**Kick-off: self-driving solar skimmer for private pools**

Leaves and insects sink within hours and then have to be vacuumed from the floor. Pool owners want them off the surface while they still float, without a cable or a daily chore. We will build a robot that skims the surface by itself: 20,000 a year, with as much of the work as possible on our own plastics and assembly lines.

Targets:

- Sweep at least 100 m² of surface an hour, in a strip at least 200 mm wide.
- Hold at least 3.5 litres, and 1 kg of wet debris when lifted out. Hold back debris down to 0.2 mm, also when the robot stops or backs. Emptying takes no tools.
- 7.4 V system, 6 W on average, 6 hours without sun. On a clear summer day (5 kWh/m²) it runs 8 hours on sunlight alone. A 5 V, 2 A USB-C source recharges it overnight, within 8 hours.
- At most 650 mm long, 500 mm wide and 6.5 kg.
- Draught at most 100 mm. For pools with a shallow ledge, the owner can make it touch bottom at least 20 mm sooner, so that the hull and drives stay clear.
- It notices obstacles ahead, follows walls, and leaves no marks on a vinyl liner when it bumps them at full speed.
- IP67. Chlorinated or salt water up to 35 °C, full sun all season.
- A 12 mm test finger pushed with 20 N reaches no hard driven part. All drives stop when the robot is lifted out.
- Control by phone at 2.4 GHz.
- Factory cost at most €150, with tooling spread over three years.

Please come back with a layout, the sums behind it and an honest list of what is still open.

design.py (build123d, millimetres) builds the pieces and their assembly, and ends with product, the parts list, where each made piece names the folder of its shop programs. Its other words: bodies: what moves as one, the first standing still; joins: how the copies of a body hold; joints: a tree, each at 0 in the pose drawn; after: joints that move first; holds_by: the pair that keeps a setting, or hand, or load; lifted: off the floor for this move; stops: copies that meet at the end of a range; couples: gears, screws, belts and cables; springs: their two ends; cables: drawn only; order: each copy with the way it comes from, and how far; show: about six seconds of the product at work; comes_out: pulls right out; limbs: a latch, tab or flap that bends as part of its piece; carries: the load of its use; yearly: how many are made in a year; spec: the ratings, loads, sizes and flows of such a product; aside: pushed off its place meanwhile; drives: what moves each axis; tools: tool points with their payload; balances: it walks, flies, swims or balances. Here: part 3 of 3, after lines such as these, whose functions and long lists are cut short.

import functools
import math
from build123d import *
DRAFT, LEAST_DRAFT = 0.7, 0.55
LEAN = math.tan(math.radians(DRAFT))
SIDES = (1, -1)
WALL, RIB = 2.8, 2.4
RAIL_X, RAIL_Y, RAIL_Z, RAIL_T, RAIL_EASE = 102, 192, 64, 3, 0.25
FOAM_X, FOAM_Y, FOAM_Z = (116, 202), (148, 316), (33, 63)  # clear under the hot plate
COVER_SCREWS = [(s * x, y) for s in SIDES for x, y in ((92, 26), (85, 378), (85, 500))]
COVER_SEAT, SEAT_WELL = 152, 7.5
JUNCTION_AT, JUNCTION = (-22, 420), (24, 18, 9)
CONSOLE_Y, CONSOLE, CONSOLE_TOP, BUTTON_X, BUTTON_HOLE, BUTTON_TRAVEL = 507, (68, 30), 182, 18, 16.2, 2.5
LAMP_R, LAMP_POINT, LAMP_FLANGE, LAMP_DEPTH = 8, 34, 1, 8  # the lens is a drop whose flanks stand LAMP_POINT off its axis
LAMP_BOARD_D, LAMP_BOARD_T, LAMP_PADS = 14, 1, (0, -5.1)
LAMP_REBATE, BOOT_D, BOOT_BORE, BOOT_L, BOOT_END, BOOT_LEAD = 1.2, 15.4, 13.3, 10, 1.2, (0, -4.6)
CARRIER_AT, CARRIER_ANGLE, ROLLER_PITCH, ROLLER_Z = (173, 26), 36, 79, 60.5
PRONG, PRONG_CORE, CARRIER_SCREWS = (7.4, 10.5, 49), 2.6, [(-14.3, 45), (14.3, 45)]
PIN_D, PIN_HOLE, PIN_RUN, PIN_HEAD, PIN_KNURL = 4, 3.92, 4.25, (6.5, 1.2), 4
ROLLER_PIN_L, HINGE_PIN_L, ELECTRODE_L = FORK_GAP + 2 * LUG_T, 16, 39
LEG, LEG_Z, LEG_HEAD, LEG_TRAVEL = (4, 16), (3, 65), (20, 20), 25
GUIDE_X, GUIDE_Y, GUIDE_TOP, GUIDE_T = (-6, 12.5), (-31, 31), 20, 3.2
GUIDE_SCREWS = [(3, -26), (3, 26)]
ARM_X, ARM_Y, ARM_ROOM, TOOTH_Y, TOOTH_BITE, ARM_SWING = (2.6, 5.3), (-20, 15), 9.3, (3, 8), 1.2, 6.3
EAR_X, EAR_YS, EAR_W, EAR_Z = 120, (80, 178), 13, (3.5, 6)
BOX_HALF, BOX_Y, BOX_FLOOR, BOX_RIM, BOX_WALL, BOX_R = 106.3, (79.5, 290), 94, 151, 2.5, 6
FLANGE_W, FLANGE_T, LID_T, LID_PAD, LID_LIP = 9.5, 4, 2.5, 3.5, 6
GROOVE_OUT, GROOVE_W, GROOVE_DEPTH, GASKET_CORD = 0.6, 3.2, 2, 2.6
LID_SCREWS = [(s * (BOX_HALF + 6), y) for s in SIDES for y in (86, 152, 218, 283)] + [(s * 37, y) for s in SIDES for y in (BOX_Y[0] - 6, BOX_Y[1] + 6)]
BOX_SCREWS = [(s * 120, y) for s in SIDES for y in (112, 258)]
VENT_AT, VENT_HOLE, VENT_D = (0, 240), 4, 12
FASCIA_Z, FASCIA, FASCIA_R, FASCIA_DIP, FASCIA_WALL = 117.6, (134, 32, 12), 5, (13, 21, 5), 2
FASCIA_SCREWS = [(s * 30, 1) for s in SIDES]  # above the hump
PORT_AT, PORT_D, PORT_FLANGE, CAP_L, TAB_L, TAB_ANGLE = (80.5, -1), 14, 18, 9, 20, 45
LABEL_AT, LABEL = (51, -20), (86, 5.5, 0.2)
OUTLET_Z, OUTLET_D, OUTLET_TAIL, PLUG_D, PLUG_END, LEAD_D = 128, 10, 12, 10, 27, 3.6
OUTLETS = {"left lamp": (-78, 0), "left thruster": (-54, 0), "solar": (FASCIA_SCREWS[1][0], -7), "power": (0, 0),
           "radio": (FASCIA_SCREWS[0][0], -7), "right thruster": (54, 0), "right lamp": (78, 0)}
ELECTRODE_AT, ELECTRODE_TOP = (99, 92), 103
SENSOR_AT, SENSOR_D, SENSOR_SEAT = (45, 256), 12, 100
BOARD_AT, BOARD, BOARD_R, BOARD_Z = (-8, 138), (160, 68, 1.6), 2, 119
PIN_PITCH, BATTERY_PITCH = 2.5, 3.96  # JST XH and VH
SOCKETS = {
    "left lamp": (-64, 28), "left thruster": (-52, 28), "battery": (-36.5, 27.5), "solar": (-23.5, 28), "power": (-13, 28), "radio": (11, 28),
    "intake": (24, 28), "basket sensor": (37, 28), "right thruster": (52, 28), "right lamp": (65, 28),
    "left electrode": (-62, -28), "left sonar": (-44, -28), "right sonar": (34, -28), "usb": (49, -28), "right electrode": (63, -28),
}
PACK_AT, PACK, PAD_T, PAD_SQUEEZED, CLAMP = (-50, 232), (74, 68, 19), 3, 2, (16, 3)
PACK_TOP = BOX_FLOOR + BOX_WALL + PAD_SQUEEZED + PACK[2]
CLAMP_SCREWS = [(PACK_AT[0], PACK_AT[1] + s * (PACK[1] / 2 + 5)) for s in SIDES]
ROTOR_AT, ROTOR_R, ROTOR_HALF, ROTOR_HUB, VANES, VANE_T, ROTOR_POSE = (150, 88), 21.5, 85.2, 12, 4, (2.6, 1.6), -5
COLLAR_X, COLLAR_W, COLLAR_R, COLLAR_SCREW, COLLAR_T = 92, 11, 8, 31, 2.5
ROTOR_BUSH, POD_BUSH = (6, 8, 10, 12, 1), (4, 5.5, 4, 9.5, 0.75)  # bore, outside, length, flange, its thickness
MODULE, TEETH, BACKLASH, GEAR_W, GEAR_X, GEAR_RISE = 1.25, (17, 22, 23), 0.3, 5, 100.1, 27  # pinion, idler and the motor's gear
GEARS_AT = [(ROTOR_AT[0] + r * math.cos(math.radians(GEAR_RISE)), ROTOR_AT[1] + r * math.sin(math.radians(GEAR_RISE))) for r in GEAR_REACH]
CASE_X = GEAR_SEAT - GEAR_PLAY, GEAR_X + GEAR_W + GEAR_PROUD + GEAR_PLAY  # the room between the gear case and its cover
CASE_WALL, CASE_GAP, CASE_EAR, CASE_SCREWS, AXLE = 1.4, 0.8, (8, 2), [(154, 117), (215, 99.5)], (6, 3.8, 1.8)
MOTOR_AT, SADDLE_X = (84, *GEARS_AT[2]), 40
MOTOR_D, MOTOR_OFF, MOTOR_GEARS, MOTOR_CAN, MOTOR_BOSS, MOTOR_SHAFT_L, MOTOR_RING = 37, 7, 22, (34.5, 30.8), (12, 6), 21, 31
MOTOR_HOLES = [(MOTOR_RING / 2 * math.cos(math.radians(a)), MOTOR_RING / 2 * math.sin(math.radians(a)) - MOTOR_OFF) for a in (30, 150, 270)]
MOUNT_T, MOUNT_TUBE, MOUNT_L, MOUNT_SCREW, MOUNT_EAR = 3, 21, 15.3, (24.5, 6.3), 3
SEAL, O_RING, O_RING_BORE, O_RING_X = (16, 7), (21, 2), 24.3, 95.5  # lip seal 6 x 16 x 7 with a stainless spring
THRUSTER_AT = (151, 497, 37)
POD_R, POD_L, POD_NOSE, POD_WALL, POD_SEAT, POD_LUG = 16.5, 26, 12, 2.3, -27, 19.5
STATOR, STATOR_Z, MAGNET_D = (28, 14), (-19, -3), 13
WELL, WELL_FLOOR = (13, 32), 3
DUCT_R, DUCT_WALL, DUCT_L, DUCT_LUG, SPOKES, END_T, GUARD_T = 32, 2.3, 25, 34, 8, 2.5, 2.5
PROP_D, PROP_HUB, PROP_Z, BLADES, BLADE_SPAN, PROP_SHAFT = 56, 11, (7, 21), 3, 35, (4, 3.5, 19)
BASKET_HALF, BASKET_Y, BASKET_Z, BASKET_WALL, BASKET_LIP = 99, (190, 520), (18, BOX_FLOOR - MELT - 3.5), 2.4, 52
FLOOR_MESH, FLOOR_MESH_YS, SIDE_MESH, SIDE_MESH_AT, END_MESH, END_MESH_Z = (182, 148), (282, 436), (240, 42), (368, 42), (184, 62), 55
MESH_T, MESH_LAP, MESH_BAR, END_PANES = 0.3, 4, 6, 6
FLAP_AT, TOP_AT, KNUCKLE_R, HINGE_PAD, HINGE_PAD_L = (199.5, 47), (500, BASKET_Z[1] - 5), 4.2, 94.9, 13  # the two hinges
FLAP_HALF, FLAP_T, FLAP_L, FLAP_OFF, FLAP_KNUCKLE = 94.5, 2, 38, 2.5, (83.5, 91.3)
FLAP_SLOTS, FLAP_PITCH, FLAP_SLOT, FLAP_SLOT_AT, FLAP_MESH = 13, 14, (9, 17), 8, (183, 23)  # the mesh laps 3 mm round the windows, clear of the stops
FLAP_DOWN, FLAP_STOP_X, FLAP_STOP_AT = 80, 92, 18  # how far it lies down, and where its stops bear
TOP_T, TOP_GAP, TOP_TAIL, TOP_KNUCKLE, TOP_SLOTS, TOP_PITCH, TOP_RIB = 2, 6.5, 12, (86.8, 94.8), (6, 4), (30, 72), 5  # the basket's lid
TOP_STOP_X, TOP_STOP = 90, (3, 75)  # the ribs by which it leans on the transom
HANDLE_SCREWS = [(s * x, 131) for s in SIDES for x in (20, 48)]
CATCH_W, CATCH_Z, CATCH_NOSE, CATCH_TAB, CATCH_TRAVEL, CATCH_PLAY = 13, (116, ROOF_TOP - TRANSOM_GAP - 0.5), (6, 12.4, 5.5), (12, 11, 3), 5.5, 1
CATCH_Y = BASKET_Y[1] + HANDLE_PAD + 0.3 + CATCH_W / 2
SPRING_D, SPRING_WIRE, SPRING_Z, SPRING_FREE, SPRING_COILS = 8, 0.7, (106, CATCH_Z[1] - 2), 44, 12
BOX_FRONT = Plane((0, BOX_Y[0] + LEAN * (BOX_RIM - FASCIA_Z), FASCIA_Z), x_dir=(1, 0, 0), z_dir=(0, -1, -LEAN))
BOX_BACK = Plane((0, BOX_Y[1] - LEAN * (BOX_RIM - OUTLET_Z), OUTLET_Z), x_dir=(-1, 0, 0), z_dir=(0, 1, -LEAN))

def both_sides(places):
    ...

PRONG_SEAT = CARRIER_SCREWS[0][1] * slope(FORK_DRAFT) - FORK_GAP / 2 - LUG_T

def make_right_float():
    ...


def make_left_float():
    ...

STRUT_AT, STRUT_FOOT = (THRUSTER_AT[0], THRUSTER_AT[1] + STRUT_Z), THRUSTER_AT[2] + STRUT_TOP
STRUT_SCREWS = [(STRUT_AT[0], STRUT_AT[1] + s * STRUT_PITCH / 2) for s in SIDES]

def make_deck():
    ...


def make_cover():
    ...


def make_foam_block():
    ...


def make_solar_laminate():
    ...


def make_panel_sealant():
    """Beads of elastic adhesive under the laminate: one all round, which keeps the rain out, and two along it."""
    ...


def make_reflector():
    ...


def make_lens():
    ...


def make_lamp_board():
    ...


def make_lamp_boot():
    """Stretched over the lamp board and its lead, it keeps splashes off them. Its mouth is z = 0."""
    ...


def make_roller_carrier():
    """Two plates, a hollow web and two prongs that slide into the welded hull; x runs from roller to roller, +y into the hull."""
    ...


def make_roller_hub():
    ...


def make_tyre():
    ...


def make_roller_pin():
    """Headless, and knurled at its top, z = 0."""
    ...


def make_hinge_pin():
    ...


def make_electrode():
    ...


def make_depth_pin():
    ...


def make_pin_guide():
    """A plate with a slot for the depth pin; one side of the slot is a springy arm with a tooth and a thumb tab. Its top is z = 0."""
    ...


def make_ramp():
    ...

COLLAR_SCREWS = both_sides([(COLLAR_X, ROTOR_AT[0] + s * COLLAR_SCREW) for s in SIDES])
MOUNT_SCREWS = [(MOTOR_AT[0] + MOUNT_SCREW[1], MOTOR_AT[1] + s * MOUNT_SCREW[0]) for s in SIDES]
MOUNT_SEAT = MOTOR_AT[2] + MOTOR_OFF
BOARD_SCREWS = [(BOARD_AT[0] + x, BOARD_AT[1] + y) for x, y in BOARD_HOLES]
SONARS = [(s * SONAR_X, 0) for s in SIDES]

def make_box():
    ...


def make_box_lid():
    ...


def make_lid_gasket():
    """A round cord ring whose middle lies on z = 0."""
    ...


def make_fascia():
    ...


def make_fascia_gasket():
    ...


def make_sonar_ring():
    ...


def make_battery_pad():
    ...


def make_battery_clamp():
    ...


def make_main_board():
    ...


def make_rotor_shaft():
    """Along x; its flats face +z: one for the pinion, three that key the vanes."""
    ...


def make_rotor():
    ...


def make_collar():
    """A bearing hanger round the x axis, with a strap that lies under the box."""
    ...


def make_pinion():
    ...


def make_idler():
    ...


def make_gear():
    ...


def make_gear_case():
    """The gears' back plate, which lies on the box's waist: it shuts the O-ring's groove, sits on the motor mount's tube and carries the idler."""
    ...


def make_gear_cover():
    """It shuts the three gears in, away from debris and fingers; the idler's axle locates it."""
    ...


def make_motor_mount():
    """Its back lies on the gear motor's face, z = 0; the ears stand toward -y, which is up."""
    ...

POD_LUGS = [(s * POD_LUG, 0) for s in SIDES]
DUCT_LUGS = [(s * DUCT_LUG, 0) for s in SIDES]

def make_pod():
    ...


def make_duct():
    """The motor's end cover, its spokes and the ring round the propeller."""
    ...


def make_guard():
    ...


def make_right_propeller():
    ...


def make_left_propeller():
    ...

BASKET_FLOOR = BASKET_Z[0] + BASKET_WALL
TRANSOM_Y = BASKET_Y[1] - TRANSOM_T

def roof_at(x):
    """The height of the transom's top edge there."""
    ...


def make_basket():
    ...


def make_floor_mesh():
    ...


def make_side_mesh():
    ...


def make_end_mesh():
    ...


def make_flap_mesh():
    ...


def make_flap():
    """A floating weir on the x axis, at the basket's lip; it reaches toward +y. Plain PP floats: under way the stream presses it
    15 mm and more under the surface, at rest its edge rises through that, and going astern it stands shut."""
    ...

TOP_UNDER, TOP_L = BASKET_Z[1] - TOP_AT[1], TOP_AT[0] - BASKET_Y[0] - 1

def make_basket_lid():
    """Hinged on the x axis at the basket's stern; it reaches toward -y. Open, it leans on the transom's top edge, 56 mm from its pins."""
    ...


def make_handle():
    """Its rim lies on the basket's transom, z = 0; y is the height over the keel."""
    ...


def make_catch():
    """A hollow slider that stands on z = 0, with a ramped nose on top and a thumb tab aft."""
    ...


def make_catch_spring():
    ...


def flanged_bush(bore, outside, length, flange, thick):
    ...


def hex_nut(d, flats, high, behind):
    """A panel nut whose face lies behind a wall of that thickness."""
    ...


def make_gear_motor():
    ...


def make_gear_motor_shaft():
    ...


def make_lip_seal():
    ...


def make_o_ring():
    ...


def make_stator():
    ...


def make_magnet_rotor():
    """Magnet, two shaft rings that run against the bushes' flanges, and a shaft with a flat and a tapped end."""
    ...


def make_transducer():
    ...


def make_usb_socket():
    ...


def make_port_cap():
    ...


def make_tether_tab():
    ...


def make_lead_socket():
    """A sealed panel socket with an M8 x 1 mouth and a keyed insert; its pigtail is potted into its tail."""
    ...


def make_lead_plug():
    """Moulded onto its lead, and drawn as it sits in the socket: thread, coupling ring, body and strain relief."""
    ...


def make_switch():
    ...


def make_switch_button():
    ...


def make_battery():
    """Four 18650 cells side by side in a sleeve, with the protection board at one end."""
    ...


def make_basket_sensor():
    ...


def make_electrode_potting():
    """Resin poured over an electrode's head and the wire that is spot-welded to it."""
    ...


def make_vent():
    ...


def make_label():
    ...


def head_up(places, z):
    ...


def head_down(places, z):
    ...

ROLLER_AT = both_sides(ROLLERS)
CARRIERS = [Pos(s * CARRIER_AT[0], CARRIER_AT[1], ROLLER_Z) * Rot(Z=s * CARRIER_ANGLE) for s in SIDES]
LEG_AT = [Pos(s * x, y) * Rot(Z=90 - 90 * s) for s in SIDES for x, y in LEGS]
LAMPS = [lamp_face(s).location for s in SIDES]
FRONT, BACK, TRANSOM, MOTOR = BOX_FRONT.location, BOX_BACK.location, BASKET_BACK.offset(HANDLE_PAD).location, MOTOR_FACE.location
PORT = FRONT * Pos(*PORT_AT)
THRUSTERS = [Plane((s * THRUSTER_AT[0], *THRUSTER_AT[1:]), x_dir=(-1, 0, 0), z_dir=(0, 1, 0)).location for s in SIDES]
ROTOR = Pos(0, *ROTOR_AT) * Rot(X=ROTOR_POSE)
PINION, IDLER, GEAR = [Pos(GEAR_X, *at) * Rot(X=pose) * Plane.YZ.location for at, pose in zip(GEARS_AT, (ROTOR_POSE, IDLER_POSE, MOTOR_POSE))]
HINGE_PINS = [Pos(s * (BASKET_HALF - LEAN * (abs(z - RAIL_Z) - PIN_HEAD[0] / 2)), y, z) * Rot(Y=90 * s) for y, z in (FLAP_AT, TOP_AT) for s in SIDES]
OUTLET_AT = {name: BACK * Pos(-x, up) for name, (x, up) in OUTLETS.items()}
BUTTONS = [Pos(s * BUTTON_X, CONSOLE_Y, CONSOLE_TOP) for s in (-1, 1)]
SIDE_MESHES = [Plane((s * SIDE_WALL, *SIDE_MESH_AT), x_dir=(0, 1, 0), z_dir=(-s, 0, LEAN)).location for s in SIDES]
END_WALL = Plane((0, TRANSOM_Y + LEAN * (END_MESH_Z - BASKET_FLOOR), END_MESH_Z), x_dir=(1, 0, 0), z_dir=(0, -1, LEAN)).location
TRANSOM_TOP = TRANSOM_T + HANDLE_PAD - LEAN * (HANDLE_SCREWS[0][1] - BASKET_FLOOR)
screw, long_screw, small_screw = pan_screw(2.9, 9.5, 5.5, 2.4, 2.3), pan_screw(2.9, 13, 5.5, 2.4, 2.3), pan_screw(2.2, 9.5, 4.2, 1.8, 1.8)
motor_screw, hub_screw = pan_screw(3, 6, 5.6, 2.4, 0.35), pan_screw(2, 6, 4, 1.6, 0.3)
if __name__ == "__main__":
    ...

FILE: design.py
    foam, reflector, lens, lamp_board, boot = make_foam_block(), make_reflector(), make_lens(), make_lamp_board(), make_lamp_boot()
    carrier, hub, tyre, roller_pin = make_roller_carrier(), make_roller_hub(), make_tyre(), make_roller_pin()
    depth_pin, guide = make_depth_pin(), make_pin_guide()
    ring, transducer, electrode = make_sonar_ring(), make_transducer(), make_electrode()
    lead_socket, socket_nut, lead_plug = make_lead_socket(), hex_nut(OUTLET_D, 13, 3, BOX_WALL), make_lead_plug()
    collar, rotor_bush, pod_bush = make_collar(), flanged_bush(*ROTOR_BUSH), flanged_bush(*POD_BUSH)
    pod, stator, magnet_rotor, duct, guard = make_pod(), make_stator(), make_magnet_rotor(), make_duct(), make_guard()
    potting = make_electrode_potting()
    switch, button, switch_nut = make_switch(), make_switch_button(), hex_nut(16.08, 18, 3, 2)
    floor_mesh, side_mesh, hinge_pin = make_floor_mesh(), make_side_mesh(), make_hinge_pin()
    assembly = Compound(children=[
        Pos() * make_deck(),  # Deck-1
        Pos() * make_right_float(),  # Right float-1
        Pos() * make_left_float(),  # Left float-1
        *[Pos(s * sum(FOAM_X) / 2, sum(FOAM_Y) / 2, sum(FOAM_Z) / 2) * foam for s in SIDES],  # Foam block
        Pos() * make_cover(),  # Cover-1
        *[at * long_screw for at in head_down(COVER_SCREWS, COVER_SEAT - RIB)],  # Cover screw
        Pos() * make_panel_sealant(),  # Panel sealant-1
        Pos() * make_solar_laminate(),  # Solar laminate-1
        BUTTONS[0] * switch,  # Power switch-1
        BUTTONS[0] * button,  # Power button-1
        BUTTONS[0] * Pos(0, 0, 2 - WALL) * switch_nut,  # Power switch nut-1
        BUTTONS[1] * switch,  # Radio switch-1
        BUTTONS[1] * button,  # Radio button-1
        BUTTONS[1] * Pos(0, 0, 2 - WALL) * switch_nut,  # Radio switch nut-1
        *[at * reflector for at in LAMPS],  # Reflector
        *[at * lens for at in LAMPS],  # Lens
        *[at * Pos(0, 0, -LAMP_DEPTH - LAMP_BOARD_T) * lamp_board for at in LAMPS],  # Lamp board
        *[at * Pos(0, 0, -2 * LAMP_REBATE) * boot for at in LAMPS],  # Lamp boot
        *[at * carrier for at in CARRIERS],  # Roller carrier
        *[at * well * screw for at in CARRIERS for well in head_down(CARRIER_SCREWS, PRONG_SEAT - RIB)],  # Carrier screw
        *[at * hub for at in head_up(ROLLER_AT, ROLLER_Z)],  # Roller hub
        *[at * tyre for at in head_up(ROLLER_AT, ROLLER_Z)],  # Tyre
        *[at * roller_pin for at in head_up(ROLLER_AT, ROLLER_Z + ROLLER_PIN_L / 2)],  # Roller pin
        *[at * depth_pin for at in LEG_AT],  # Depth pin
        *[at * Pos(0, 0, GUIDE_TOP) * guide for at in LEG_AT],  # Pin guide
        *[leg * at * screw for leg in LEG_AT for at in head_down(GUIDE_SCREWS, GUIDE_TOP - GUIDE_T)],  # Guide screw
        Pos() * make_ramp(),  # Ramp-1
        *[at * screw for at in head_down(both_sides([(EAR_X, y) for y in EAR_YS]), EAR_Z[0])],  # Ramp screw
        Pos() * make_box(),  # Box-1
        *[at * long_screw for at in head_up(BOX_SCREWS, BOX_RIM)],  # Box screw
        Pos(0, sum(BOX_Y) / 2, BOX_RIM - GROOVE_DEPTH + GASKET_CORD / 2) * make_lid_gasket(),  # Lid gasket-1
        Pos() * make_box_lid(),  # Box lid-1
        *[at * screw for at in head_up(LID_SCREWS, BOX_RIM + LID_PAD)],  # Lid screw
        Pos(*VENT_AT, BOX_RIM + LID_T) * make_vent(),  # Vent-1
        FRONT * make_fascia(),  # Fascia-1
        FRONT * make_fascia_gasket(),  # Fascia gasket-1
        *[FRONT * at * screw for at in head_down(FASCIA_SCREWS, -BOX_WALL)],  # Fascia screw
        *[FRONT * at * ring for at in head_up(SONARS, 0)],  # Sonar ring
        *[FRONT * at * transducer for at in head_up(SONARS, 0)],  # Transducer
        PORT * make_usb_socket(),  # USB socket-1
        PORT * hex_nut(PORT_D, 17, 3, BOX_WALL),  # USB socket nut-1
        PORT * make_port_cap(),  # Port cap-1
        PORT * Rot(Z=TAB_ANGLE) * make_tether_tab(),  # Tether tab-1
        FRONT * Pos(*LABEL_AT) * make_label(),  # Label-1
        *[at * electrode for at in head_up(both_sides([ELECTRODE_AT]), ELECTRODE_TOP)],  # Electrode
        *[at * potting for at in head_up(both_sides([ELECTRODE_AT]), ELECTRODE_TOP)],  # Electrode potting
        Pos(*SENSOR_AT, SENSOR_SEAT) * make_basket_sensor(),  # Basket sensor-1
        *[at * lead_socket for at in OUTLET_AT.values()],  # Lead socket
        *[at * socket_nut for at in OUTLET_AT.values()],  # Lead socket nut
        *[at * lead_plug for at in OUTLET_AT.values()],  # Lead plug
        Pos(*PACK_AT, BOX_FLOOR + BOX_WALL) * make_battery_pad(),  # Battery pad-1
        Pos(*PACK_AT, PACK_TOP - PACK[2]) * make_battery(),  # Battery-1
        Pos(*PACK_AT, PACK_TOP) * make_battery_clamp(),  # Battery clamp-1
        *[at * screw for at in head_up(CLAMP_SCREWS, PACK_TOP + CLAMP[1])],  # Clamp screw
        Pos(*BOARD_AT, BOARD_Z) * make_main_board(),  # Main board-1
        *[at * screw for at in head_up(BOARD_SCREWS, BOARD_Z + BOARD[2])],  # Board screw
        MOTOR * make_gear_motor(),  # Gear motor-1
        GEAR * Pos(0, 0, MOTOR_AT[0] - GEAR_X) * make_gear_motor_shaft(),  # Gear motor shaft-1
        MOTOR * make_motor_mount(),  # Motor mount-1
        *[MOTOR * at * motor_screw for at in head_up(MOTOR_HOLES, MOUNT_T)],  # Motor screw
        *[at * screw for at in head_up(MOUNT_SCREWS, MOUNT_SEAT + MOUNT_EAR)],  # Mount screw
        MOTOR * Pos(0, 0, MOUNT_L - SEAL[1] - 0.3) * make_lip_seal(),  # Lip seal-1
        MOTOR * Pos(0, 0, O_RING_X + O_RING[1] / 2 - MOTOR_AT[0]) * make_o_ring(),  # O-ring-1
        Pos() * make_gear_case(),  # Gear case-1
        PINION * make_pinion(),  # Pinion-1
        IDLER * make_idler(),  # Idler-1
        GEAR * make_gear(),  # Gear-1
        Pos() * make_gear_cover(),  # Gear cover-1
        *[Plane.YZ.location * at * screw for at in head_up(CASE_SCREWS, CASE_X[0] + CASE_EAR[1])],  # Case screw
        ROTOR * make_rotor_shaft(),  # Rotor shaft-1
        ROTOR * make_rotor(),  # Rotor-1
        *[Pos(s * COLLAR_X, *ROTOR_AT) * collar for s in SIDES],  # Collar
        *[Pos(s * (COLLAR_X - COLLAR_W / 2), *ROTOR_AT) * Rot(Y=-90 * s) * rotor_bush for s in SIDES],  # Rotor bush
        *[at * screw for at in head_down(COLLAR_SCREWS, BOX_FLOOR - COLLAR_T)],  # Collar screw
        *[at * pod for at in THRUSTERS],  # Pod
        *[at * long_screw for at in head_up(both_sides(STRUT_SCREWS), STRUT_FOOT + WELL_FLOOR)],  # Strut screw
        *[at * stator for at in THRUSTERS],  # Stator
        *[at * magnet_rotor for at in THRUSTERS],  # Magnet rotor
        *[at * seat * pod_bush for at in THRUSTERS for seat in (Pos(0, 0, POD_SEAT), Pos(0, 0, -1) * Rot(X=180))],  # Pod bush
        *[at * duct for at in THRUSTERS],  # Duct
        *[at * lug * small_screw for at in THRUSTERS for lug in head_up(POD_LUGS, END_T)],  # Duct screw
        THRUSTERS[0] * make_right_propeller(),  # Right propeller-1
        THRUSTERS[1] * make_left_propeller(),  # Left propeller-1
        *[at * Pos(0, 0, PROP_Z[1]) * hub_screw for at in THRUSTERS],  # Propeller screw
        *[at * Pos(0, 0, DUCT_L) * guard for at in THRUSTERS],  # Guard
        *[at * lug * small_screw for at in THRUSTERS for lug in head_up(DUCT_LUGS, DUCT_L + GUARD_T)],  # Guard screw
        Pos() * make_basket(),  # Basket-1
        *[Pos(0, y, BASKET_FLOOR) * floor_mesh for y in FLOOR_MESH_YS],  # Floor mesh
        *[at * side_mesh for at in SIDE_MESHES],  # Side mesh
        END_WALL * make_end_mesh(),  # End mesh-1
        Pos(0, *FLAP_AT) * Rot(X=90 + LEAST_DRAFT) * make_flap(),  # Flap-1
        Pos(0, *FLAP_AT) * Rot(X=90 + LEAST_DRAFT) * Pos(0, FLAP_SLOT_AT + FLAP_SLOT[1] / 2, FLAP_OFF - MESH_T) * make_flap_mesh(),  # Flap mesh-1
        Pos(0, *TOP_AT) * make_basket_lid(),  # Basket lid-1
        *[at * hinge_pin for at in HINGE_PINS],  # Hinge pin
        TRANSOM * make_handle(),  # Handle-1
        *[TRANSOM * at * screw for at in head_down(HANDLE_SCREWS, -TRANSOM_TOP)],  # Handle screw
        Pos(0, CATCH_Y, CATCH_Z[0]) * make_catch(),  # Catch-1
        Pos(0, CATCH_Y, SPRING_Z[0]) * make_catch_spring(),  # Catch spring-1
    ])


# ======== The product
X, Y, Z, PORT_SIDE, AHEAD, BELOW = [1, 0, 0], [0, 1, 0], [0, 0, 1], [-1, 0, 0], [0, -1, 0], [0, 0, -1]
OUT_FRONT, IN_FRONT, OUT_BACK, IN_BACK = list(BOX_FRONT.z_dir), list(-BOX_FRONT.z_dir), list(BOX_BACK.z_dir), list(-BOX_BACK.z_dir)
HULL_COLOUR, BLACK, GREY, STEEL = "#1b1f23 plastic", "#121314 plastic", "#8d8f8e plastic", "stainless steel"


def made(name, material, finish):
    return {name: {"folder": name.lower().replace(" ", "_"), "material": material, "finish": finish}}


def bought(name, article, material, finish, grams, threads=()):
    return {name: {"bought": article, "material": material, "finish": finish, "grams": grams, **({"threads": list(threads)} if threads else {})}}


def screws(article, *uses):
    return {f"{use} screw": {"bought": article, "material": "stainless steel 316", "finish": STEEL} for use in uses}


def thread(male, d, pitch, start, end, at=(0, 0)):
    return {"male": male, "d": d, "pitch": pitch, "from": [*at, start], "to": [*at, end]}


def copies(name, count, first=1):
    return [f"{name}-{k}" for k in range(first, first + count)]


def put(names, way=None, travel=30):
    return {"put": [names] if isinstance(names, str) else names, **({"from": way, "travel": travel} if way else {})}


def group(name, *steps):
    return {"group": name, "steps": list(steps)}


def lead(d, finish, *points):
    return {"d": d, "finish": finish, "through": [["hull", list(at), list(way)] for at, way in points]}


def socket(name, pin=0):
    """The top of that plug on the main board, so many pins from its middle, and the way its lead leaves."""
    (x, y), (pitch, high) = SOCKETS[name], (BATTERY_PITCH, 11) if name == "battery" else (PIN_PITCH, 6)
    return (BOARD_AT[0] + x + pin * pitch, BOARD_AT[1] + y, BOARD_Z + BOARD[2] + high), Z


def pigtail(name):
    """From the main board over the battery and the gear motor to that socket in the back wall."""
    (x0, y0, _), tail = socket(name)[0], (OUTLET_AT[name] * Pos(0, 0, -OUTLET_TAIL)).position
    return lead(3, "grey rubber", socket(name), ((x0, y0 + 16, 143), Y), (((x0 + tail.X) / 2, 215, 143), ((tail.X - x0) / 45, 1, 0)), (tuple(tail), OUT_BACK))


def plug(name):
    """Where an outside lead leaves its plug."""
    return tuple((OUTLET_AT[name] * Pos(0, 0, PLUG_END)).position), OUT_BACK


def leaning(dy, dz, off):
    """How far a lid turns until its face, off from its pins, meets an edge that lies dy aft of them and dz above."""
    return round(90 + math.degrees(math.atan2(dy, dz) - math.asin(off / math.hypot(dy, dz))), 1)


def thruster_steps(k, side):
    return [
        group(f"{side} duct", put(f"Duct-{k}"), put(f"Pod bush-{2 * k}", AHEAD)),
        group(f"{side} thruster", put(f"Pod-{k}"), put(f"Pod bush-{2 * k - 1}", Y, 40), put(f"Stator-{k}", Y), put(f"Magnet rotor-{k}", Y, 40), put(f"@{side} duct", Y),
              put(copies("Duct screw", 2, 2 * k - 1), Y, 40), put(f"{side.title()} propeller-1", Y), put(f"Propeller screw-{k}", Y), put(f"Guard-{k}", Y),
              put(copies("Guard screw", 2, 2 * k - 1), Y)),
        put(f"@{side} thruster", BELOW, 80),
    ]


ROLLER_NAMES = [f"{side} {place} roller" for side in ("right", "left") for place in ("inner", "outer")]
LEG_NAMES = [f"{side} {end} pin" for side in ("right", "left") for end in ("bow", "stern")]
GEAR_MOTOR = "gear motor 37 mm, 6 V 1.2 A, 200 rpm, 0.18 N m, 30:1, stainless shaft 6 x 21 with a short flat of 4.5"
THRUSTER_MOTOR = "potted wet-rotor brushless motor set 28 x 16, 7.4 V, 5 W, 1500 rpm, 0.02 N m, sensorless"
USB_SOCKET = "sealed USB-C panel socket M14, 5 V 3 A, IP67, power only with its CC resistors, with nut and tethered screw cap"
POWER_SWITCH, RADIO_SWITCH = (f"sealed panel push button 16 mm, {action}, flush, 5 A, IP67, with potted lead" for action in ("latching", "momentary"))
LEAD_SOCKET = "sealed nylon panel socket M8, keyed for its circuit, 3 A, IP68, with sealing ring, nut and a pigtail with a JST plug"
BUSH_STUFF = "acetal (POM) with PTFE"  # it hardly swells under water
MOTOR_TAGS = MOTOR_AT[0] - MOTOR_GEARS - MOTOR_CAN[1] - 6
CATCH_FOOT, CATCH_HEAD = [0, CATCH_Y, SPRING_Z[0]], [0, CATCH_Y, SPRING_Z[1]]
BASKET_OUT, FLAP_OPEN, LID_REST = 370, FLAP_DOWN + LEAST_DRAFT, roof_at(TOP_STOP_X - 0.8)
LID_OPEN = leaning(TRANSOM_Y + LEAN * (LID_REST - BASKET_FLOOR) - TOP_AT[0], LID_REST - TOP_AT[1], TOP_UNDER + TOP_T + TOP_STOP[0])

HULL_STEPS = [
    put(["Right float-1", "Left float-1"]), put(copies("Foam block", 2), Z, 60),
    put("Deck-1", Z, 50),
    *[put(f"Roller carrier-{k}", list(-Plane(at).y_dir), 80) for k, at in enumerate(CARRIERS, 1)], put(copies("Carrier screw", 4), BELOW, 60),
    put(copies("Depth pin", 4), BELOW, 70), put(copies("Pin guide", 4), BELOW), put(copies("Guide screw", 8), BELOW, 40),
    put("Ramp-1", BELOW, 60), put(copies("Ramp screw", 4), BELOW),
    *thruster_steps(1, "right"), *thruster_steps(2, "left"), put(copies("Strut screw", 4), Z, 110),
    group("fascia", put("Fascia-1"), put(copies("Sonar ring", 2), IN_FRONT), put(copies("Transducer", 2), IN_FRONT), put("Fascia gasket-1", IN_FRONT)),
    group("intake drive", put(["Gear motor-1", "Gear motor shaft-1"]), put("Motor mount-1", X), put(copies("Motor screw", 3), X), put("Lip seal-1", X)),

    group("right collar", put("Collar-1"), put("Rotor bush-1", PORT_SIDE)), group("left collar", put("Collar-2"), put("Rotor bush-2", X)),
    group("rotor", put("Rotor shaft-1"), put("Rotor-1", X, 200), put("@right collar", X), put("@left collar", PORT_SIDE)),
    group("box", put("Box-1"), put([*copies("Electrode", 2), "Basket sensor-1"], Z, 90), {"put": copies("Electrode potting", 2), "in_place": "poured"},
          put("@fascia", OUT_FRONT), put(copies("Fascia screw", 2), IN_FRONT, 230), put("Label-1", OUT_FRONT),
          put(["USB socket-1", "Port cap-1", "Tether tab-1"], OUT_FRONT), put("USB socket nut-1", IN_FRONT, 15),
          put(copies("Lead socket", 7), OUT_BACK), put(copies("Lead socket nut", 7), IN_BACK, 12),
          {"put": ["@intake drive"], "path": [[-14, 0, 0], [0, 0, 60]]}, put(copies("Mount screw", 2), Z, 50), put("O-ring-1", X),
          put("@rotor", BELOW, 40), put(copies("Collar screw", 4), BELOW), put("Gear case-1", X),
          put("Pinion-1", X), put("Gear-1", X), put("Idler-1", X), put("Gear cover-1", X), put(copies("Case screw", 2), X),
          put("Battery pad-1", Z, 60), put("Battery-1", Z, 60), put("Battery clamp-1", Z, 50), put(copies("Clamp screw", 2), Z, 50),
          put("Main board-1", Z, 40), put(copies("Board screw", 6), Z, 50),
          put("Lid gasket-1", Z), put("Box lid-1", Z), put(copies("Lid screw", 12), Z), put("Vent-1", Z)),
    {"put": ["@box"], "path": [[0, 5, 0], [0, 0, 120]]}, put(copies("Box screw", 4), Z, 40),
    *[step for k in (1, 2) for step in (group(f"lamp {k}", put(f"Reflector-{k}"), put(f"Lens-{k}", AHEAD), put(f"Lamp board-{k}", Y), put(f"Lamp boot-{k}", Y)),
                                          put(f"@lamp {k}", AHEAD, 60))],
    *[step for k, name in enumerate(ROLLER_NAMES, 1) for step in (
        group(name, put(f"Roller hub-{k}"), put(f"Tyre-{k}", Z)), put(f"@{name}", [(1 if k < 3 else -1) * (0.3 if k % 2 else 0.8), -0.9, 0], 50))],
    put(copies("Roller pin", 4), Z),
    group("cover", put("Cover-1"), {"put": ["Panel sealant-1"], "in_place": "poured"}, put("Solar laminate-1", Z),
          put(["Power switch-1", "Power button-1"], Z, 40), put(["Radio switch-1", "Radio button-1"], Z, 40),
          put(["Power switch nut-1", "Radio switch nut-1"], BELOW, 40)),
    put(copies("Lead plug", 7), OUT_BACK, 15),  # from outside the shut and tested box, while the cover stands on its stern edge
    put("@cover", Z, 50), put(copies("Cover screw", 6), BELOW, 40),
]

product = {
    "name": "Solar pool surface skimmer",
    "yearly": 20000,
    "pieces": {
        **made("Deck", "ASA", HULL_COLOUR), **made("Right float", "ASA", HULL_COLOUR), **made("Left float", "ASA", HULL_COLOUR),
        **made("Foam block", "foam", "white foam"), **made("Cover", "ASA", "#eeeeea plastic"),
        **made("Reflector", "ABS", "chrome"), **made("Lens", "PC", "clear"), **made("Lamp board", "FR4", "white plastic"), **made("Lamp boot", "silicone", "black rubber"),
        **made("Roller carrier", "ASA", HULL_COLOUR), **made("Roller hub", "PP", BLACK), **made("Tyre", "TPE", "#2e2f30 rubber"), **made("Roller pin", "stainless steel 316", STEEL),
        **made("Depth pin", "acetal (POM)", GREY), **made("Pin guide", "acetal (POM)", BLACK), **made("Ramp", "ASA", BLACK),
        **made("Box", "ASA", HULL_COLOUR), **made("Box lid", "ASA", HULL_COLOUR), **made("Lid gasket", "silicone", "red rubber"),
        **made("Fascia", "ASA", "#2b2d2f plastic"), **made("Fascia gasket", "foam", "black foam"), **made("Sonar ring", "silicone", "#5d666c rubber"),
        **made("Electrode", "stainless steel 316", STEEL), **made("Battery pad", "foam", "black foam"), **made("Battery clamp", "ABS", BLACK),
        **made("Main board", "FR4", "green plastic"), **made("Motor mount", "PA6-GF30", BLACK),
        **made("Pinion", "acetal (POM)", BLACK), **made("Idler", "acetal (POM)", BLACK), **made("Gear", "acetal (POM)", BLACK),
        **made("Gear case", "ASA", HULL_COLOUR), **made("Gear cover", "ASA", HULL_COLOUR),
        **made("Rotor shaft", "stainless steel 316", STEEL), **made("Rotor", "TPU", "#17191a rubber"), **made("Collar", "ASA", "#2b2d2f plastic"),
        **made("Pod", "PBT-GF30", BLACK), **made("Duct", "PBT-GF30", BLACK), **made("Guard", "PP-GF30", BLACK),
        **made("Right propeller", "PP-GF30", GREY), **made("Left propeller", "PP-GF30", GREY),
        **made("Basket", "PP", BLACK), **made("Floor mesh", "PP", "white fabric"), **made("Side mesh", "PP", "white fabric"), **made("End mesh", "PP", "white fabric"),
        **made("Flap", "PP", BLACK), **made("Flap mesh", "PP", "white fabric"), **made("Basket lid", "PP", BLACK), **made("Hinge pin", "stainless steel 316", STEEL),
        **made("Handle", "PP", GREY), **made("Catch", "acetal (POM)", "white plastic"), **made("Catch spring", "stainless steel 304", STEEL),
        **bought("Solar laminate", "semi-flexible monocrystalline solar laminate 390 x 270, 18 V 20 W, ETFE, with junction box", "fibreglass and silicon", "#101a33 plastic", 560),
        **bought("Battery", "lithium-ion battery pack 2S2P of 18650 cells, 7.4 V 5.2 Ah, with 8 A protection board, two thermistors and JST VH plug", "lithium-ion cells", "blue plastic", 200),
        **bought("Gear motor", GEAR_MOTOR, "steel", "zinc steel", 158, [thread(False, 3, 0.5, 0, -4, at) for at in MOTOR_HOLES]),
        **bought("Gear motor shaft", GEAR_MOTOR, "stainless steel 304", STEEL, 7),
        **bought("Stator", THRUSTER_MOTOR, "copper and steel in epoxy", "copper", 42),
        **bought("Magnet rotor", THRUSTER_MOTOR, "stainless steel 316", STEEL, 19, [thread(False, 2, 0.4, PROP_SHAFT[2], PROP_SHAFT[2] - 7)]),
        **bought("Pod bush", "flanged plain bush 4 x 5.5 x 4, flange 9.5, plastic", BUSH_STUFF, "dark grey plastic", 0.12),
        **bought("Rotor bush", "flanged plain bush 6 x 8 x 10, flange 12, plastic", BUSH_STUFF, "dark grey plastic", 0.4),
        **bought("Lip seal", "rotary shaft seal 6 x 16 x 7, type A, nbr", "rubber", "black rubber", 2.7),
        "O-ring": {"bought": "ORING 21x2", "material": "rubber EPDM"},
        **bought("Transducer", "sealed ultrasonic transducer 14 mm, 40 kHz", "aluminium", "black paint", 3),
        **bought("Basket sensor", "potted infrared reflex sensor 12 mm, 3.3 V", "PC", "#40181c plastic", 3),
        **bought("USB socket", USB_SOCKET, "pa6", BLACK, 6, [thread(True, PORT_D, 1, 0, -12), thread(True, PORT_D, 1, 2, 7)]),
        **bought("USB socket nut", USB_SOCKET, "pa6", BLACK, 1, [thread(False, PORT_D, 1, -BOX_WALL, -BOX_WALL - 3)]),
        **bought("Port cap", USB_SOCKET, "pa6", "#2b2d2f plastic", 2, [thread(False, PORT_D, 1, 2, 7.5)]),
        **bought("Tether tab", USB_SOCKET, "stainless steel 304", "#3c3e3e paint", 1),
        **bought("Power switch", POWER_SWITCH, "stainless steel 304", STEEL, 13.7, [thread(True, 16, 1, 0, -15)]),
        **bought("Power button", POWER_SWITCH, "stainless steel 304", STEEL, 2.3),
        **bought("Power switch nut", POWER_SWITCH, "nickel brass", "nickel", 2.4, [thread(False, 16, 1, -2, -5)]),
        **bought("Radio switch", RADIO_SWITCH, "stainless steel 304", STEEL, 13.7, [thread(True, 16, 1, 0, -15)]),
        **bought("Radio button", RADIO_SWITCH, "stainless steel 304", STEEL, 2.3),
        **bought("Radio switch nut", RADIO_SWITCH, "nickel brass", "nickel", 2.4, [thread(False, 16, 1, -2, -5)]),
        **bought("Lead socket", LEAD_SOCKET, "pa6", BLACK, 2.5, [thread(True, OUTLET_D, 0.75, 0, -OUTLET_TAIL), thread(False, 8, 1, 3, -4)]),
        **bought("Lead socket nut", LEAD_SOCKET, "pa6", BLACK, 0.3, [thread(False, OUTLET_D, 0.75, -BOX_WALL, -BOX_WALL - 3)]),
        **bought("Lead plug", "overmoulded cable plug M8, keyed for its circuit, 3 A, IP68, with coupling ring", "pa6", BLACK, 2.5, [thread(True, 8, 1, 3, -3.5)]),
        **bought("Panel sealant", "elastic MS polymer adhesive sealant", "polyurethane resin", BLACK, 35),
        **bought("Electrode potting", "epoxy potting resin, two-part", "epoxy resin", BLACK, 0.2),
        **bought("Vent", "self-adhesive membrane vent 12 mm on a polyester carrier, IP67", "PET", "white plastic", 0.1),
        **bought("Label", "self-adhesive polyester label 86 x 5.5", "PET", "#3a3a38 plastic", 0.1),
        **screws("TAPPING 2.9x9.5", "Carrier", "Guide", "Ramp", "Lid", "Fascia", "Clamp", "Board", "Mount", "Collar", "Case", "Handle"),
        **screws("TAPPING 2.9x13", "Cover", "Box", "Strut"), **screws("TAPPING 2.2x9.5", "Duct", "Guard"),
        **screws("ISO7045 M3x6", "Motor"), **screws("ISO7045 M2x6", "Propeller"),
    },
    "bodies": {
        "hull": ["Deck-1"],
        "intake rotor": ["Rotor shaft-1", "Rotor-1", "Pinion-1"],
        "intake idler": ["Idler-1"],
        "intake motor": ["Gear motor shaft-1", "Gear-1"],
        "right propeller": ["Magnet rotor-1", "Right propeller-1", "Propeller screw-1"],
        "left propeller": ["Magnet rotor-2", "Left propeller-1", "Propeller screw-2"],
        "basket": ["Basket-1", "End mesh-1", "Handle-1", "Catch spring-1", *copies("Floor mesh", 2), *copies("Side mesh", 2), *copies("Hinge pin", 4), *copies("Handle screw", 4)],
        "flap": ["Flap-1", "Flap mesh-1"], "basket lid": ["Basket lid-1"], "catch": ["Catch-1"],
        "power button": ["Power button-1"], "radio button": ["Radio button-1"],
        **{name: [f"Roller hub-{k}", f"Tyre-{k}"] for k, name in enumerate(ROLLER_NAMES, 1)},
        **{name: [f"Depth pin-{k}"] for k, name in enumerate(LEG_NAMES, 1)},
    },
    "joins": [
        ["Right float-1", "Deck-1", "weld"], ["Left float-1", "Deck-1", "weld"],
        ["Foam block-1", "Right float-1", "glue"], ["Foam block-2", "Left float-1", "glue"],
        ["Solar laminate-1", "Panel sealant-1", "glue"], ["Panel sealant-1", "Cover-1", "glue"],
        ["Label-1", "Box-1", "glue"], ["Vent-1", "Box lid-1", "glue"], ["Basket sensor-1", "Box-1", "glue"],
        ["Battery pad-1", "Box-1", "glue"],
        ["Lip seal-1", "Motor mount-1", "press"], ["Rotor-1", "Rotor shaft-1", "overmould"],
        ["Pinion-1", "Rotor shaft-1", "press"], ["Gear-1", "Gear motor shaft-1", "press"], ["End mesh-1", "Basket-1", "weld"], ["Flap mesh-1", "Flap-1", "weld"],
        *[[pin, "Basket-1", "press"] for pin in copies("Hinge pin", 4)],
        *[[screw, "Gear motor-1", "glue"] for screw in copies("Motor screw", 3)],  # thread locker
        *[join for k in (1, 2) for join in (
            [f"Reflector-{k}", "Deck-1", "glue"], [f"Lens-{k}", f"Reflector-{k}", "glue"], [f"Lamp board-{k}", f"Reflector-{k}", "glue"],
            [f"Lamp boot-{k}", f"Lamp board-{k}", "press"],
            [f"Transducer-{k}", f"Sonar ring-{k}", "press"], [f"Sonar ring-{k}", "Fascia-1", "press"], [f"Electrode-{k}", "Box-1", "press"],
            [f"Electrode potting-{k}", "Box-1", "glue"], [f"Propeller screw-{k}", f"Magnet rotor-{k}", "glue"],  # resin; thread locker
            [f"Rotor bush-{k}", f"Collar-{k}", "press"], [f"Stator-{k}", f"Pod-{k}", "glue"],
            [f"Pod bush-{2 * k - 1}", f"Pod-{k}", "press"], [f"Pod bush-{2 * k}", f"Duct-{k}", "press"],
            [f"Floor mesh-{k}", "Basket-1", "weld"], [f"Side mesh-{k}", "Basket-1", "weld"])],
        *[join for k in (1, 2, 3, 4) for join in ([f"Tyre-{k}", f"Roller hub-{k}", "overmould"], [f"Roller pin-{k}", f"Roller carrier-{(k + 1) // 2}", "press"])],
    ],
    "joints": [
        *[{"name": f"{side} propeller", "type": "hinge", "on": "hull", "moves": f"{side} propeller", "at": list(at.position), "axis": Y} for side, at in zip(("right", "left"), THRUSTERS)],
        {"name": "intake rotor", "type": "hinge", "on": "hull", "moves": "intake rotor", "at": [0, *ROTOR_AT], "axis": X},
        {"name": "intake idler", "type": "hinge", "on": "hull", "moves": "intake idler", "at": [GEAR_X + GEAR_W / 2, *GEARS_AT[1]], "axis": X},
        {"name": "intake motor", "type": "hinge", "on": "hull", "moves": "intake motor", "at": list(MOTOR_AT), "axis": X},
        *[{"name": name, "type": "hinge", "on": "hull", "moves": name, "at": [x, y, ROLLER_Z], "axis": Z} for name, (x, y) in zip(ROLLER_NAMES, ROLLER_AT)],
        {"name": "basket", "type": "slide", "on": "hull", "moves": "basket", "at": [0, sum(BASKET_Y) / 2, RAIL_Z], "axis": Y, "range": [0, BASKET_OUT],
         "after": {"catch": CATCH_TRAVEL}, "comes_out": True, "holds_by": ["Catch-1", "Deck-1"]},
        {"name": "catch", "type": "slide", "on": "basket", "moves": "catch", "at": CATCH_HEAD, "axis": BELOW, "range": [0, CATCH_TRAVEL]},
        {"name": "flap", "type": "hinge", "on": "basket", "moves": "flap", "at": [0, *FLAP_AT], "axis": PORT_SIDE, "range": [0, FLAP_OPEN], "holds_by": "load"},
        {"name": "basket lid", "type": "hinge", "on": "basket", "moves": "basket lid", "at": [0, *TOP_AT], "axis": PORT_SIDE, "range": [0, LID_OPEN],
         "after": {"catch": CATCH_TRAVEL, "basket": BASKET_OUT}, "holds_by": "hand"},
        # The thumb is needed only to push a depth pin back in; a pull alone draws it out
        *[{"name": name, "type": "slide", "on": "hull", "moves": name, "at": list((at * Pos(0, 0, GUIDE_TOP)).position), "axis": BELOW, "range": [0, LEG_TRAVEL],
           "after": {f"{name} catch": ARM_SWING}, "holds_by": [f"{name} catch", f"Depth pin-{k}"], "lifted": True} for k, (name, at) in enumerate(zip(LEG_NAMES, LEG_AT), 1)],
        # Each switch's own spring returns its button, and the power switch latches inside
        *[{"name": f"{name} button", "type": "slide", "on": "hull", "moves": f"{name} button", "at": list(at.position), "axis": BELOW, "range": [0, BUTTON_TRAVEL],
           "holds_by": [f"{name.title()} button-1", f"{name.title()} switch-1"]} for name, at in zip(("power", "radio"), BUTTONS)],
    ],
    "limbs": [{"name": f"{name} catch", "of": f"Pin guide-{k}", "box": [[0.3, ARM_Y[0] + 0.2, -12], [ARM_X[1] + 0.5, ARM_Y[1] + 0.5, 0.5]],
               "at": list((at * Pos(sum(ARM_X) / 2, ARM_Y[0], GUIDE_TOP)).position), "axis": BELOW, "range": [0, ARM_SWING]} for k, (name, at) in enumerate(zip(LEG_NAMES, LEG_AT), 1)],
    "stops": [
        {"joint": "basket", "at": 0, "between": ["Basket-1", "Ramp-1"]},
        {"joint": "catch", "at": 0, "between": ["Catch-1", "Handle-1"]}, {"joint": "catch", "at": CATCH_TRAVEL, "between": ["Catch-1", "Handle-1"]},
        {"joint": "flap", "at": 0, "between": ["Flap-1", "Basket-1"]}, {"joint": "flap", "at": FLAP_OPEN, "between": ["Flap-1", "Basket-1"]},
        {"joint": "basket lid", "at": 0, "between": ["Basket lid-1", "Basket-1"]}, {"joint": "basket lid", "at": LID_OPEN, "between": ["Basket lid-1", "Basket-1"]},
        *[stop for k, name in enumerate(LEG_NAMES, 1) for stop in (
            {"joint": name, "at": 0, "between": [f"Depth pin-{k}", f"{name.split()[0].title()} float-1"]}, {"joint": name, "at": LEG_TRAVEL, "between": [f"Depth pin-{k}", f"Pin guide-{k}"]})],
    ],
    "couples": [{"follows": "intake idler", "drive": "intake rotor", "ratio": -TEETH[0] / TEETH[1], "between": ["Idler-1", "Pinion-1"]},
                {"follows": "intake motor", "drive": "intake idler", "ratio": -TEETH[1] / TEETH[2], "between": ["Gear-1", "Idler-1"]}],
    "springs": [{"copy": "Catch spring-1", "from": ["basket", CATCH_FOOT], "to": ["catch", CATCH_HEAD]}],
    "drives": [
        {"joint": "right propeller", "by": ["Stator-1", "Magnet rotor-1"], "rated": 0.02, "peak": 0.04, "speed": 9000},
        {"joint": "left propeller", "by": ["Stator-2", "Magnet rotor-2"], "rated": 0.02, "peak": 0.04, "speed": 9000},
        {"joint": "intake rotor", "by": ["Gear motor-1", "Gear motor shaft-1"], "rated": 0.12, "peak": 0.18, "speed": 1500},
    ],
    "tools": [{"on": "Basket-1", "at": [0, sum(BASKET_Y) / 2, BASKET_FLOOR], "payload_kg": 1}],
    "balances": True,  # it floats
    # Ahead: at 1500 rpm each propeller, of 48 mm pitch, asks 15 mN m and gives 2 N. The hull skims at 0.2 m/s, on 0.5 N in all.
    # Intake: 23 to 17 teeth turn the rotor at 250 rpm; its vanes move aft at 0.56 m/s at their tips and 0.31 m/s at the surface.
    # Rails
    #   VSOL  18 V 1.1 A from the laminate, through the solar lead to the buck charger, which fills the pack.
    #   VUSB  5 V 2 A from the USB-C socket, through the USB lead to the boost charger, which fills the pack.
    #   VBAT  7.4 V from the pack, through 0.75 mm2 wires, a 10 A plug and a 7 A fuse to the main transistor.
    #   VSW   7.4 V, 0.9 A skimming and 4.9 A with all drives at their peak. The power switch works the transistor's gate: off, it cuts all three drives.
    #   3V3   0.4 A from VSW: processor and radio, gyroscope, sensors. The sonar's amplifiers have a quiet 3.3 V of their own.
    # Loads
    #   Thrusters   0.7 A rated, 1.4 A peak each: a sensorless controller and three 4 A half-bridges each, three-core thruster leads.
    #   Gear motor  1.2 A rated, pulsed to 6 V: an interlocked 3.6 A H-bridge with gate drivers; its shunt limits it to 1.8 A and reports a jam, two intake wires.
    #   Lamps       14 mA each: a transistor, two-core lamp leads.
    #   Sonar       bursts of 100 V from a transformer each, sonar leads.
    #   Inputs      electrodes (a wire each), basket sensor (three cores), radio button (radio lead), power switch (power lead).
    "cables": [
        *[pigtail(name) for name in OUTLETS],
        # Each thruster's plug is moulded on after its lead has been threaded through the strut.
        *[lead(LEAD_D, "black rubber", plug(f"{side} thruster"), ((s * 54, 357, 152), (0, 1, 0.7)), ((s * 60, 395, 159), (s * 0.3, 1, 0)),
               ((s * 133, 466, 145), (s, 0.8, -0.15)), ((s * STRUT_AT[0], STRUT_AT[1], 122), BELOW),
               ((s * STRUT_AT[0], STRUT_AT[1], THRUSTER_AT[2] + STATOR[0] / 2), BELOW)) for side, s in zip(("right", "left"), SIDES)],
        *[lead(LEAD_D, "grey rubber", plug(f"{side} lamp"), ((s * 89, 342, 140), (s * 0.8, 0.6, 0.6)), ((s * 113, 347, 147), (s, 0, 0)),
               ((s * 137, 320, 140), AHEAD), ((s * 137, 125, 138), AHEAD), ((s * 145, 80, 135), AHEAD), ((s * 146, 66, 132), (s * 0.2, -1, -0.35)),
               *[(tuple((at * Pos(*BOOT_LEAD, -LAMP_DEPTH - behind)).position), AHEAD) for behind in (6, LAMP_BOARD_T)]) for side, s, at in zip(("right", "left"), SIDES, LAMPS)],
        # The cover's three leads lie in loops, so that it can be stood up on its stern edge with them connected.
        lead(LEAD_D, "red rubber", plug("solar"), ((OUTLETS["solar"][0], 357, 151), (0, 1, 0.8)), ((-36, 392, 155), (-0.4, 1, 0)), ((-60, 445, 152), Y),
             ((-60, 472, 152), Y), ((-41, 490, 153), X), ((JUNCTION_AT[0], 472, 156), (0, -1, 0.2)), ((JUNCTION_AT[0], JUNCTION_AT[1] + JUNCTION[1] / 2, 166), AHEAD)),
        *[lead(LEAD_D, "grey rubber", plug(name), ((OUTLETS[name][0], 357, 151), (0, 1, 0.8)), ((OUTLETS[name][0], 388, 157), Y), ((at.position.X + 50, 436, 153), Y),
               ((at.position.X, 486, 153), Y), ((at.position.X, CONSOLE_Y - 5, 153), Y)) for name, at in zip(("power", "radio"), BUTTONS)],
        *[lead(2, f"{colour} rubber", socket("battery", pin), ((-43 + 4 * pin, 181, 141), Y), ((-32 + 4 * pin, 204, PACK_TOP), BELOW))
          for colour, pin in (("black", -1.5), ("white", -0.5), ("yellow", 0.5), ("red", 1.5))],  # minus, a thermistor for each charger, plus
        lead(1.6, "red rubber", socket("intake", 0.5), ((17.5, 175, 134), Y), ((17.5, 184, 126), (0.1, 0.2, -1)), ((MOTOR_TAGS, MOTOR_AT[1] - 11, MOUNT_SEAT), X)),
        lead(1.6, "black rubber", socket("intake", -0.5), ((13, 180, 137), Y), ((13, 205, 128), (0.1, 0.3, -1)), ((MOTOR_TAGS, MOTOR_AT[1] + 11, MOUNT_SEAT), X)),
        lead(2.4, "grey rubber", socket("basket sensor"), ((30, 181, 141), Y), ((38, 232, 139), (0.2, 1, -0.2)), ((*SENSOR_AT, SENSOR_SEAT + 9), BELOW)),
        *[lead(1.8, "grey rubber", socket(f"{side} sonar"), (((socket(f"{side} sonar")[0][0] + x) / 2, 103, 134), (0.6 * (x > 0), -1, 0)), ((x, 96, 126), BELOW), ((x, 86, FASCIA_Z), AHEAD))
          for side, (x, _) in zip(("right", "left"), SONARS)],
        lead(2.6, "black rubber", socket("usb"), ((55, 116, 138), (1, 0.4, 0)), ((79, 120, 129), (0.3, -0.3, -1)), ((PORT_AT[0], 95, FASCIA_Z + PORT_AT[1]), AHEAD)),
        *[lead(1.4, "yellow rubber", socket(f"{side} electrode"), ((s * 85, 100, 137), (s, -0.4, 0)), ((s * ELECTRODE_AT[0], ELECTRODE_AT[1], 120), BELOW),
               ((s * ELECTRODE_AT[0], ELECTRODE_AT[1], ELECTRODE_TOP + PIN_HEAD[1]), BELOW)) for side, s in zip(("right", "left"), SIDES)],
        lead(1.5, "stainless steel", (tuple((PORT * Rot(Z=TAB_ANGLE) * Pos(TAB_L, 0, CAP_L + 3)).position), (1, -0.3, 1)), ((101, 46, 135), (0.4, -1, 0)),
             ((110, 34, 127), (0.1, 0, -1)), ((106, 52, 119), (-0.3, 1, -0.2)), (tuple((PORT * Pos(PORT_FLANGE - 1.5, 0, 2)).position), (-0.3, 1, 0))),  # the cap's tether
    ],
    "order": [
        group("hull", *HULL_STEPS),
        group("catch", put("Catch-1"), put("Catch spring-1", BELOW)), group("handle", put("Handle-1"), put("@catch", AHEAD)),
        group("flap", put("Flap-1"), put("Flap mesh-1", Y)),
        group("basket", put("Basket-1"), put(copies("Floor mesh", 2), Z, 130), put(copies("Side mesh", 2), Z, 130), put("End mesh-1", Z, 130),
              put("@flap", Z, 70), put("Basket lid-1", Z, 70), put(["Hinge pin-1", "Hinge pin-3"], X), put(["Hinge pin-2", "Hinge pin-4"], PORT_SIDE),
              put("@handle", Y), put(copies("Handle screw", 4), AHEAD)),
        put("@basket"), {**put("@hull", AHEAD, BASKET_OUT), "aside": {"Catch-1": [0, 0, -CATCH_TRAVEL]}},
    ],
    "show": [
        {"move": {"power button": BUTTON_TRAVEL}, "seconds": 0.3}, {"light": True, "seconds": 0.2},
        {"move": {"right propeller": -2160, "left propeller": 2160, "intake rotor": 1800, "flap": 70}, "seconds": 2, "steady": True},  # ahead
        {"move": {"right propeller": -1080, "left propeller": 3240, "intake rotor": 2880, "flap": 0, **{name: 360 for name in ROLLER_NAMES}}, "seconds": 1.2, "steady": True},  # turning
        {"move": {"catch": CATCH_TRAVEL}, "seconds": 0.3}, {"move": {"basket": BASKET_OUT}, "seconds": 1.3}, {"move": {"basket lid": LID_OPEN}, "seconds": 0.9},
    ],
    "carries": [{"on": ["Basket-1"], "newtons": 10}],
    "spec": {"grams": 5600, "size": [450, None, None], "volts": 7.4, "watts": 6, "run_hours": 6, "ip": 67},
}
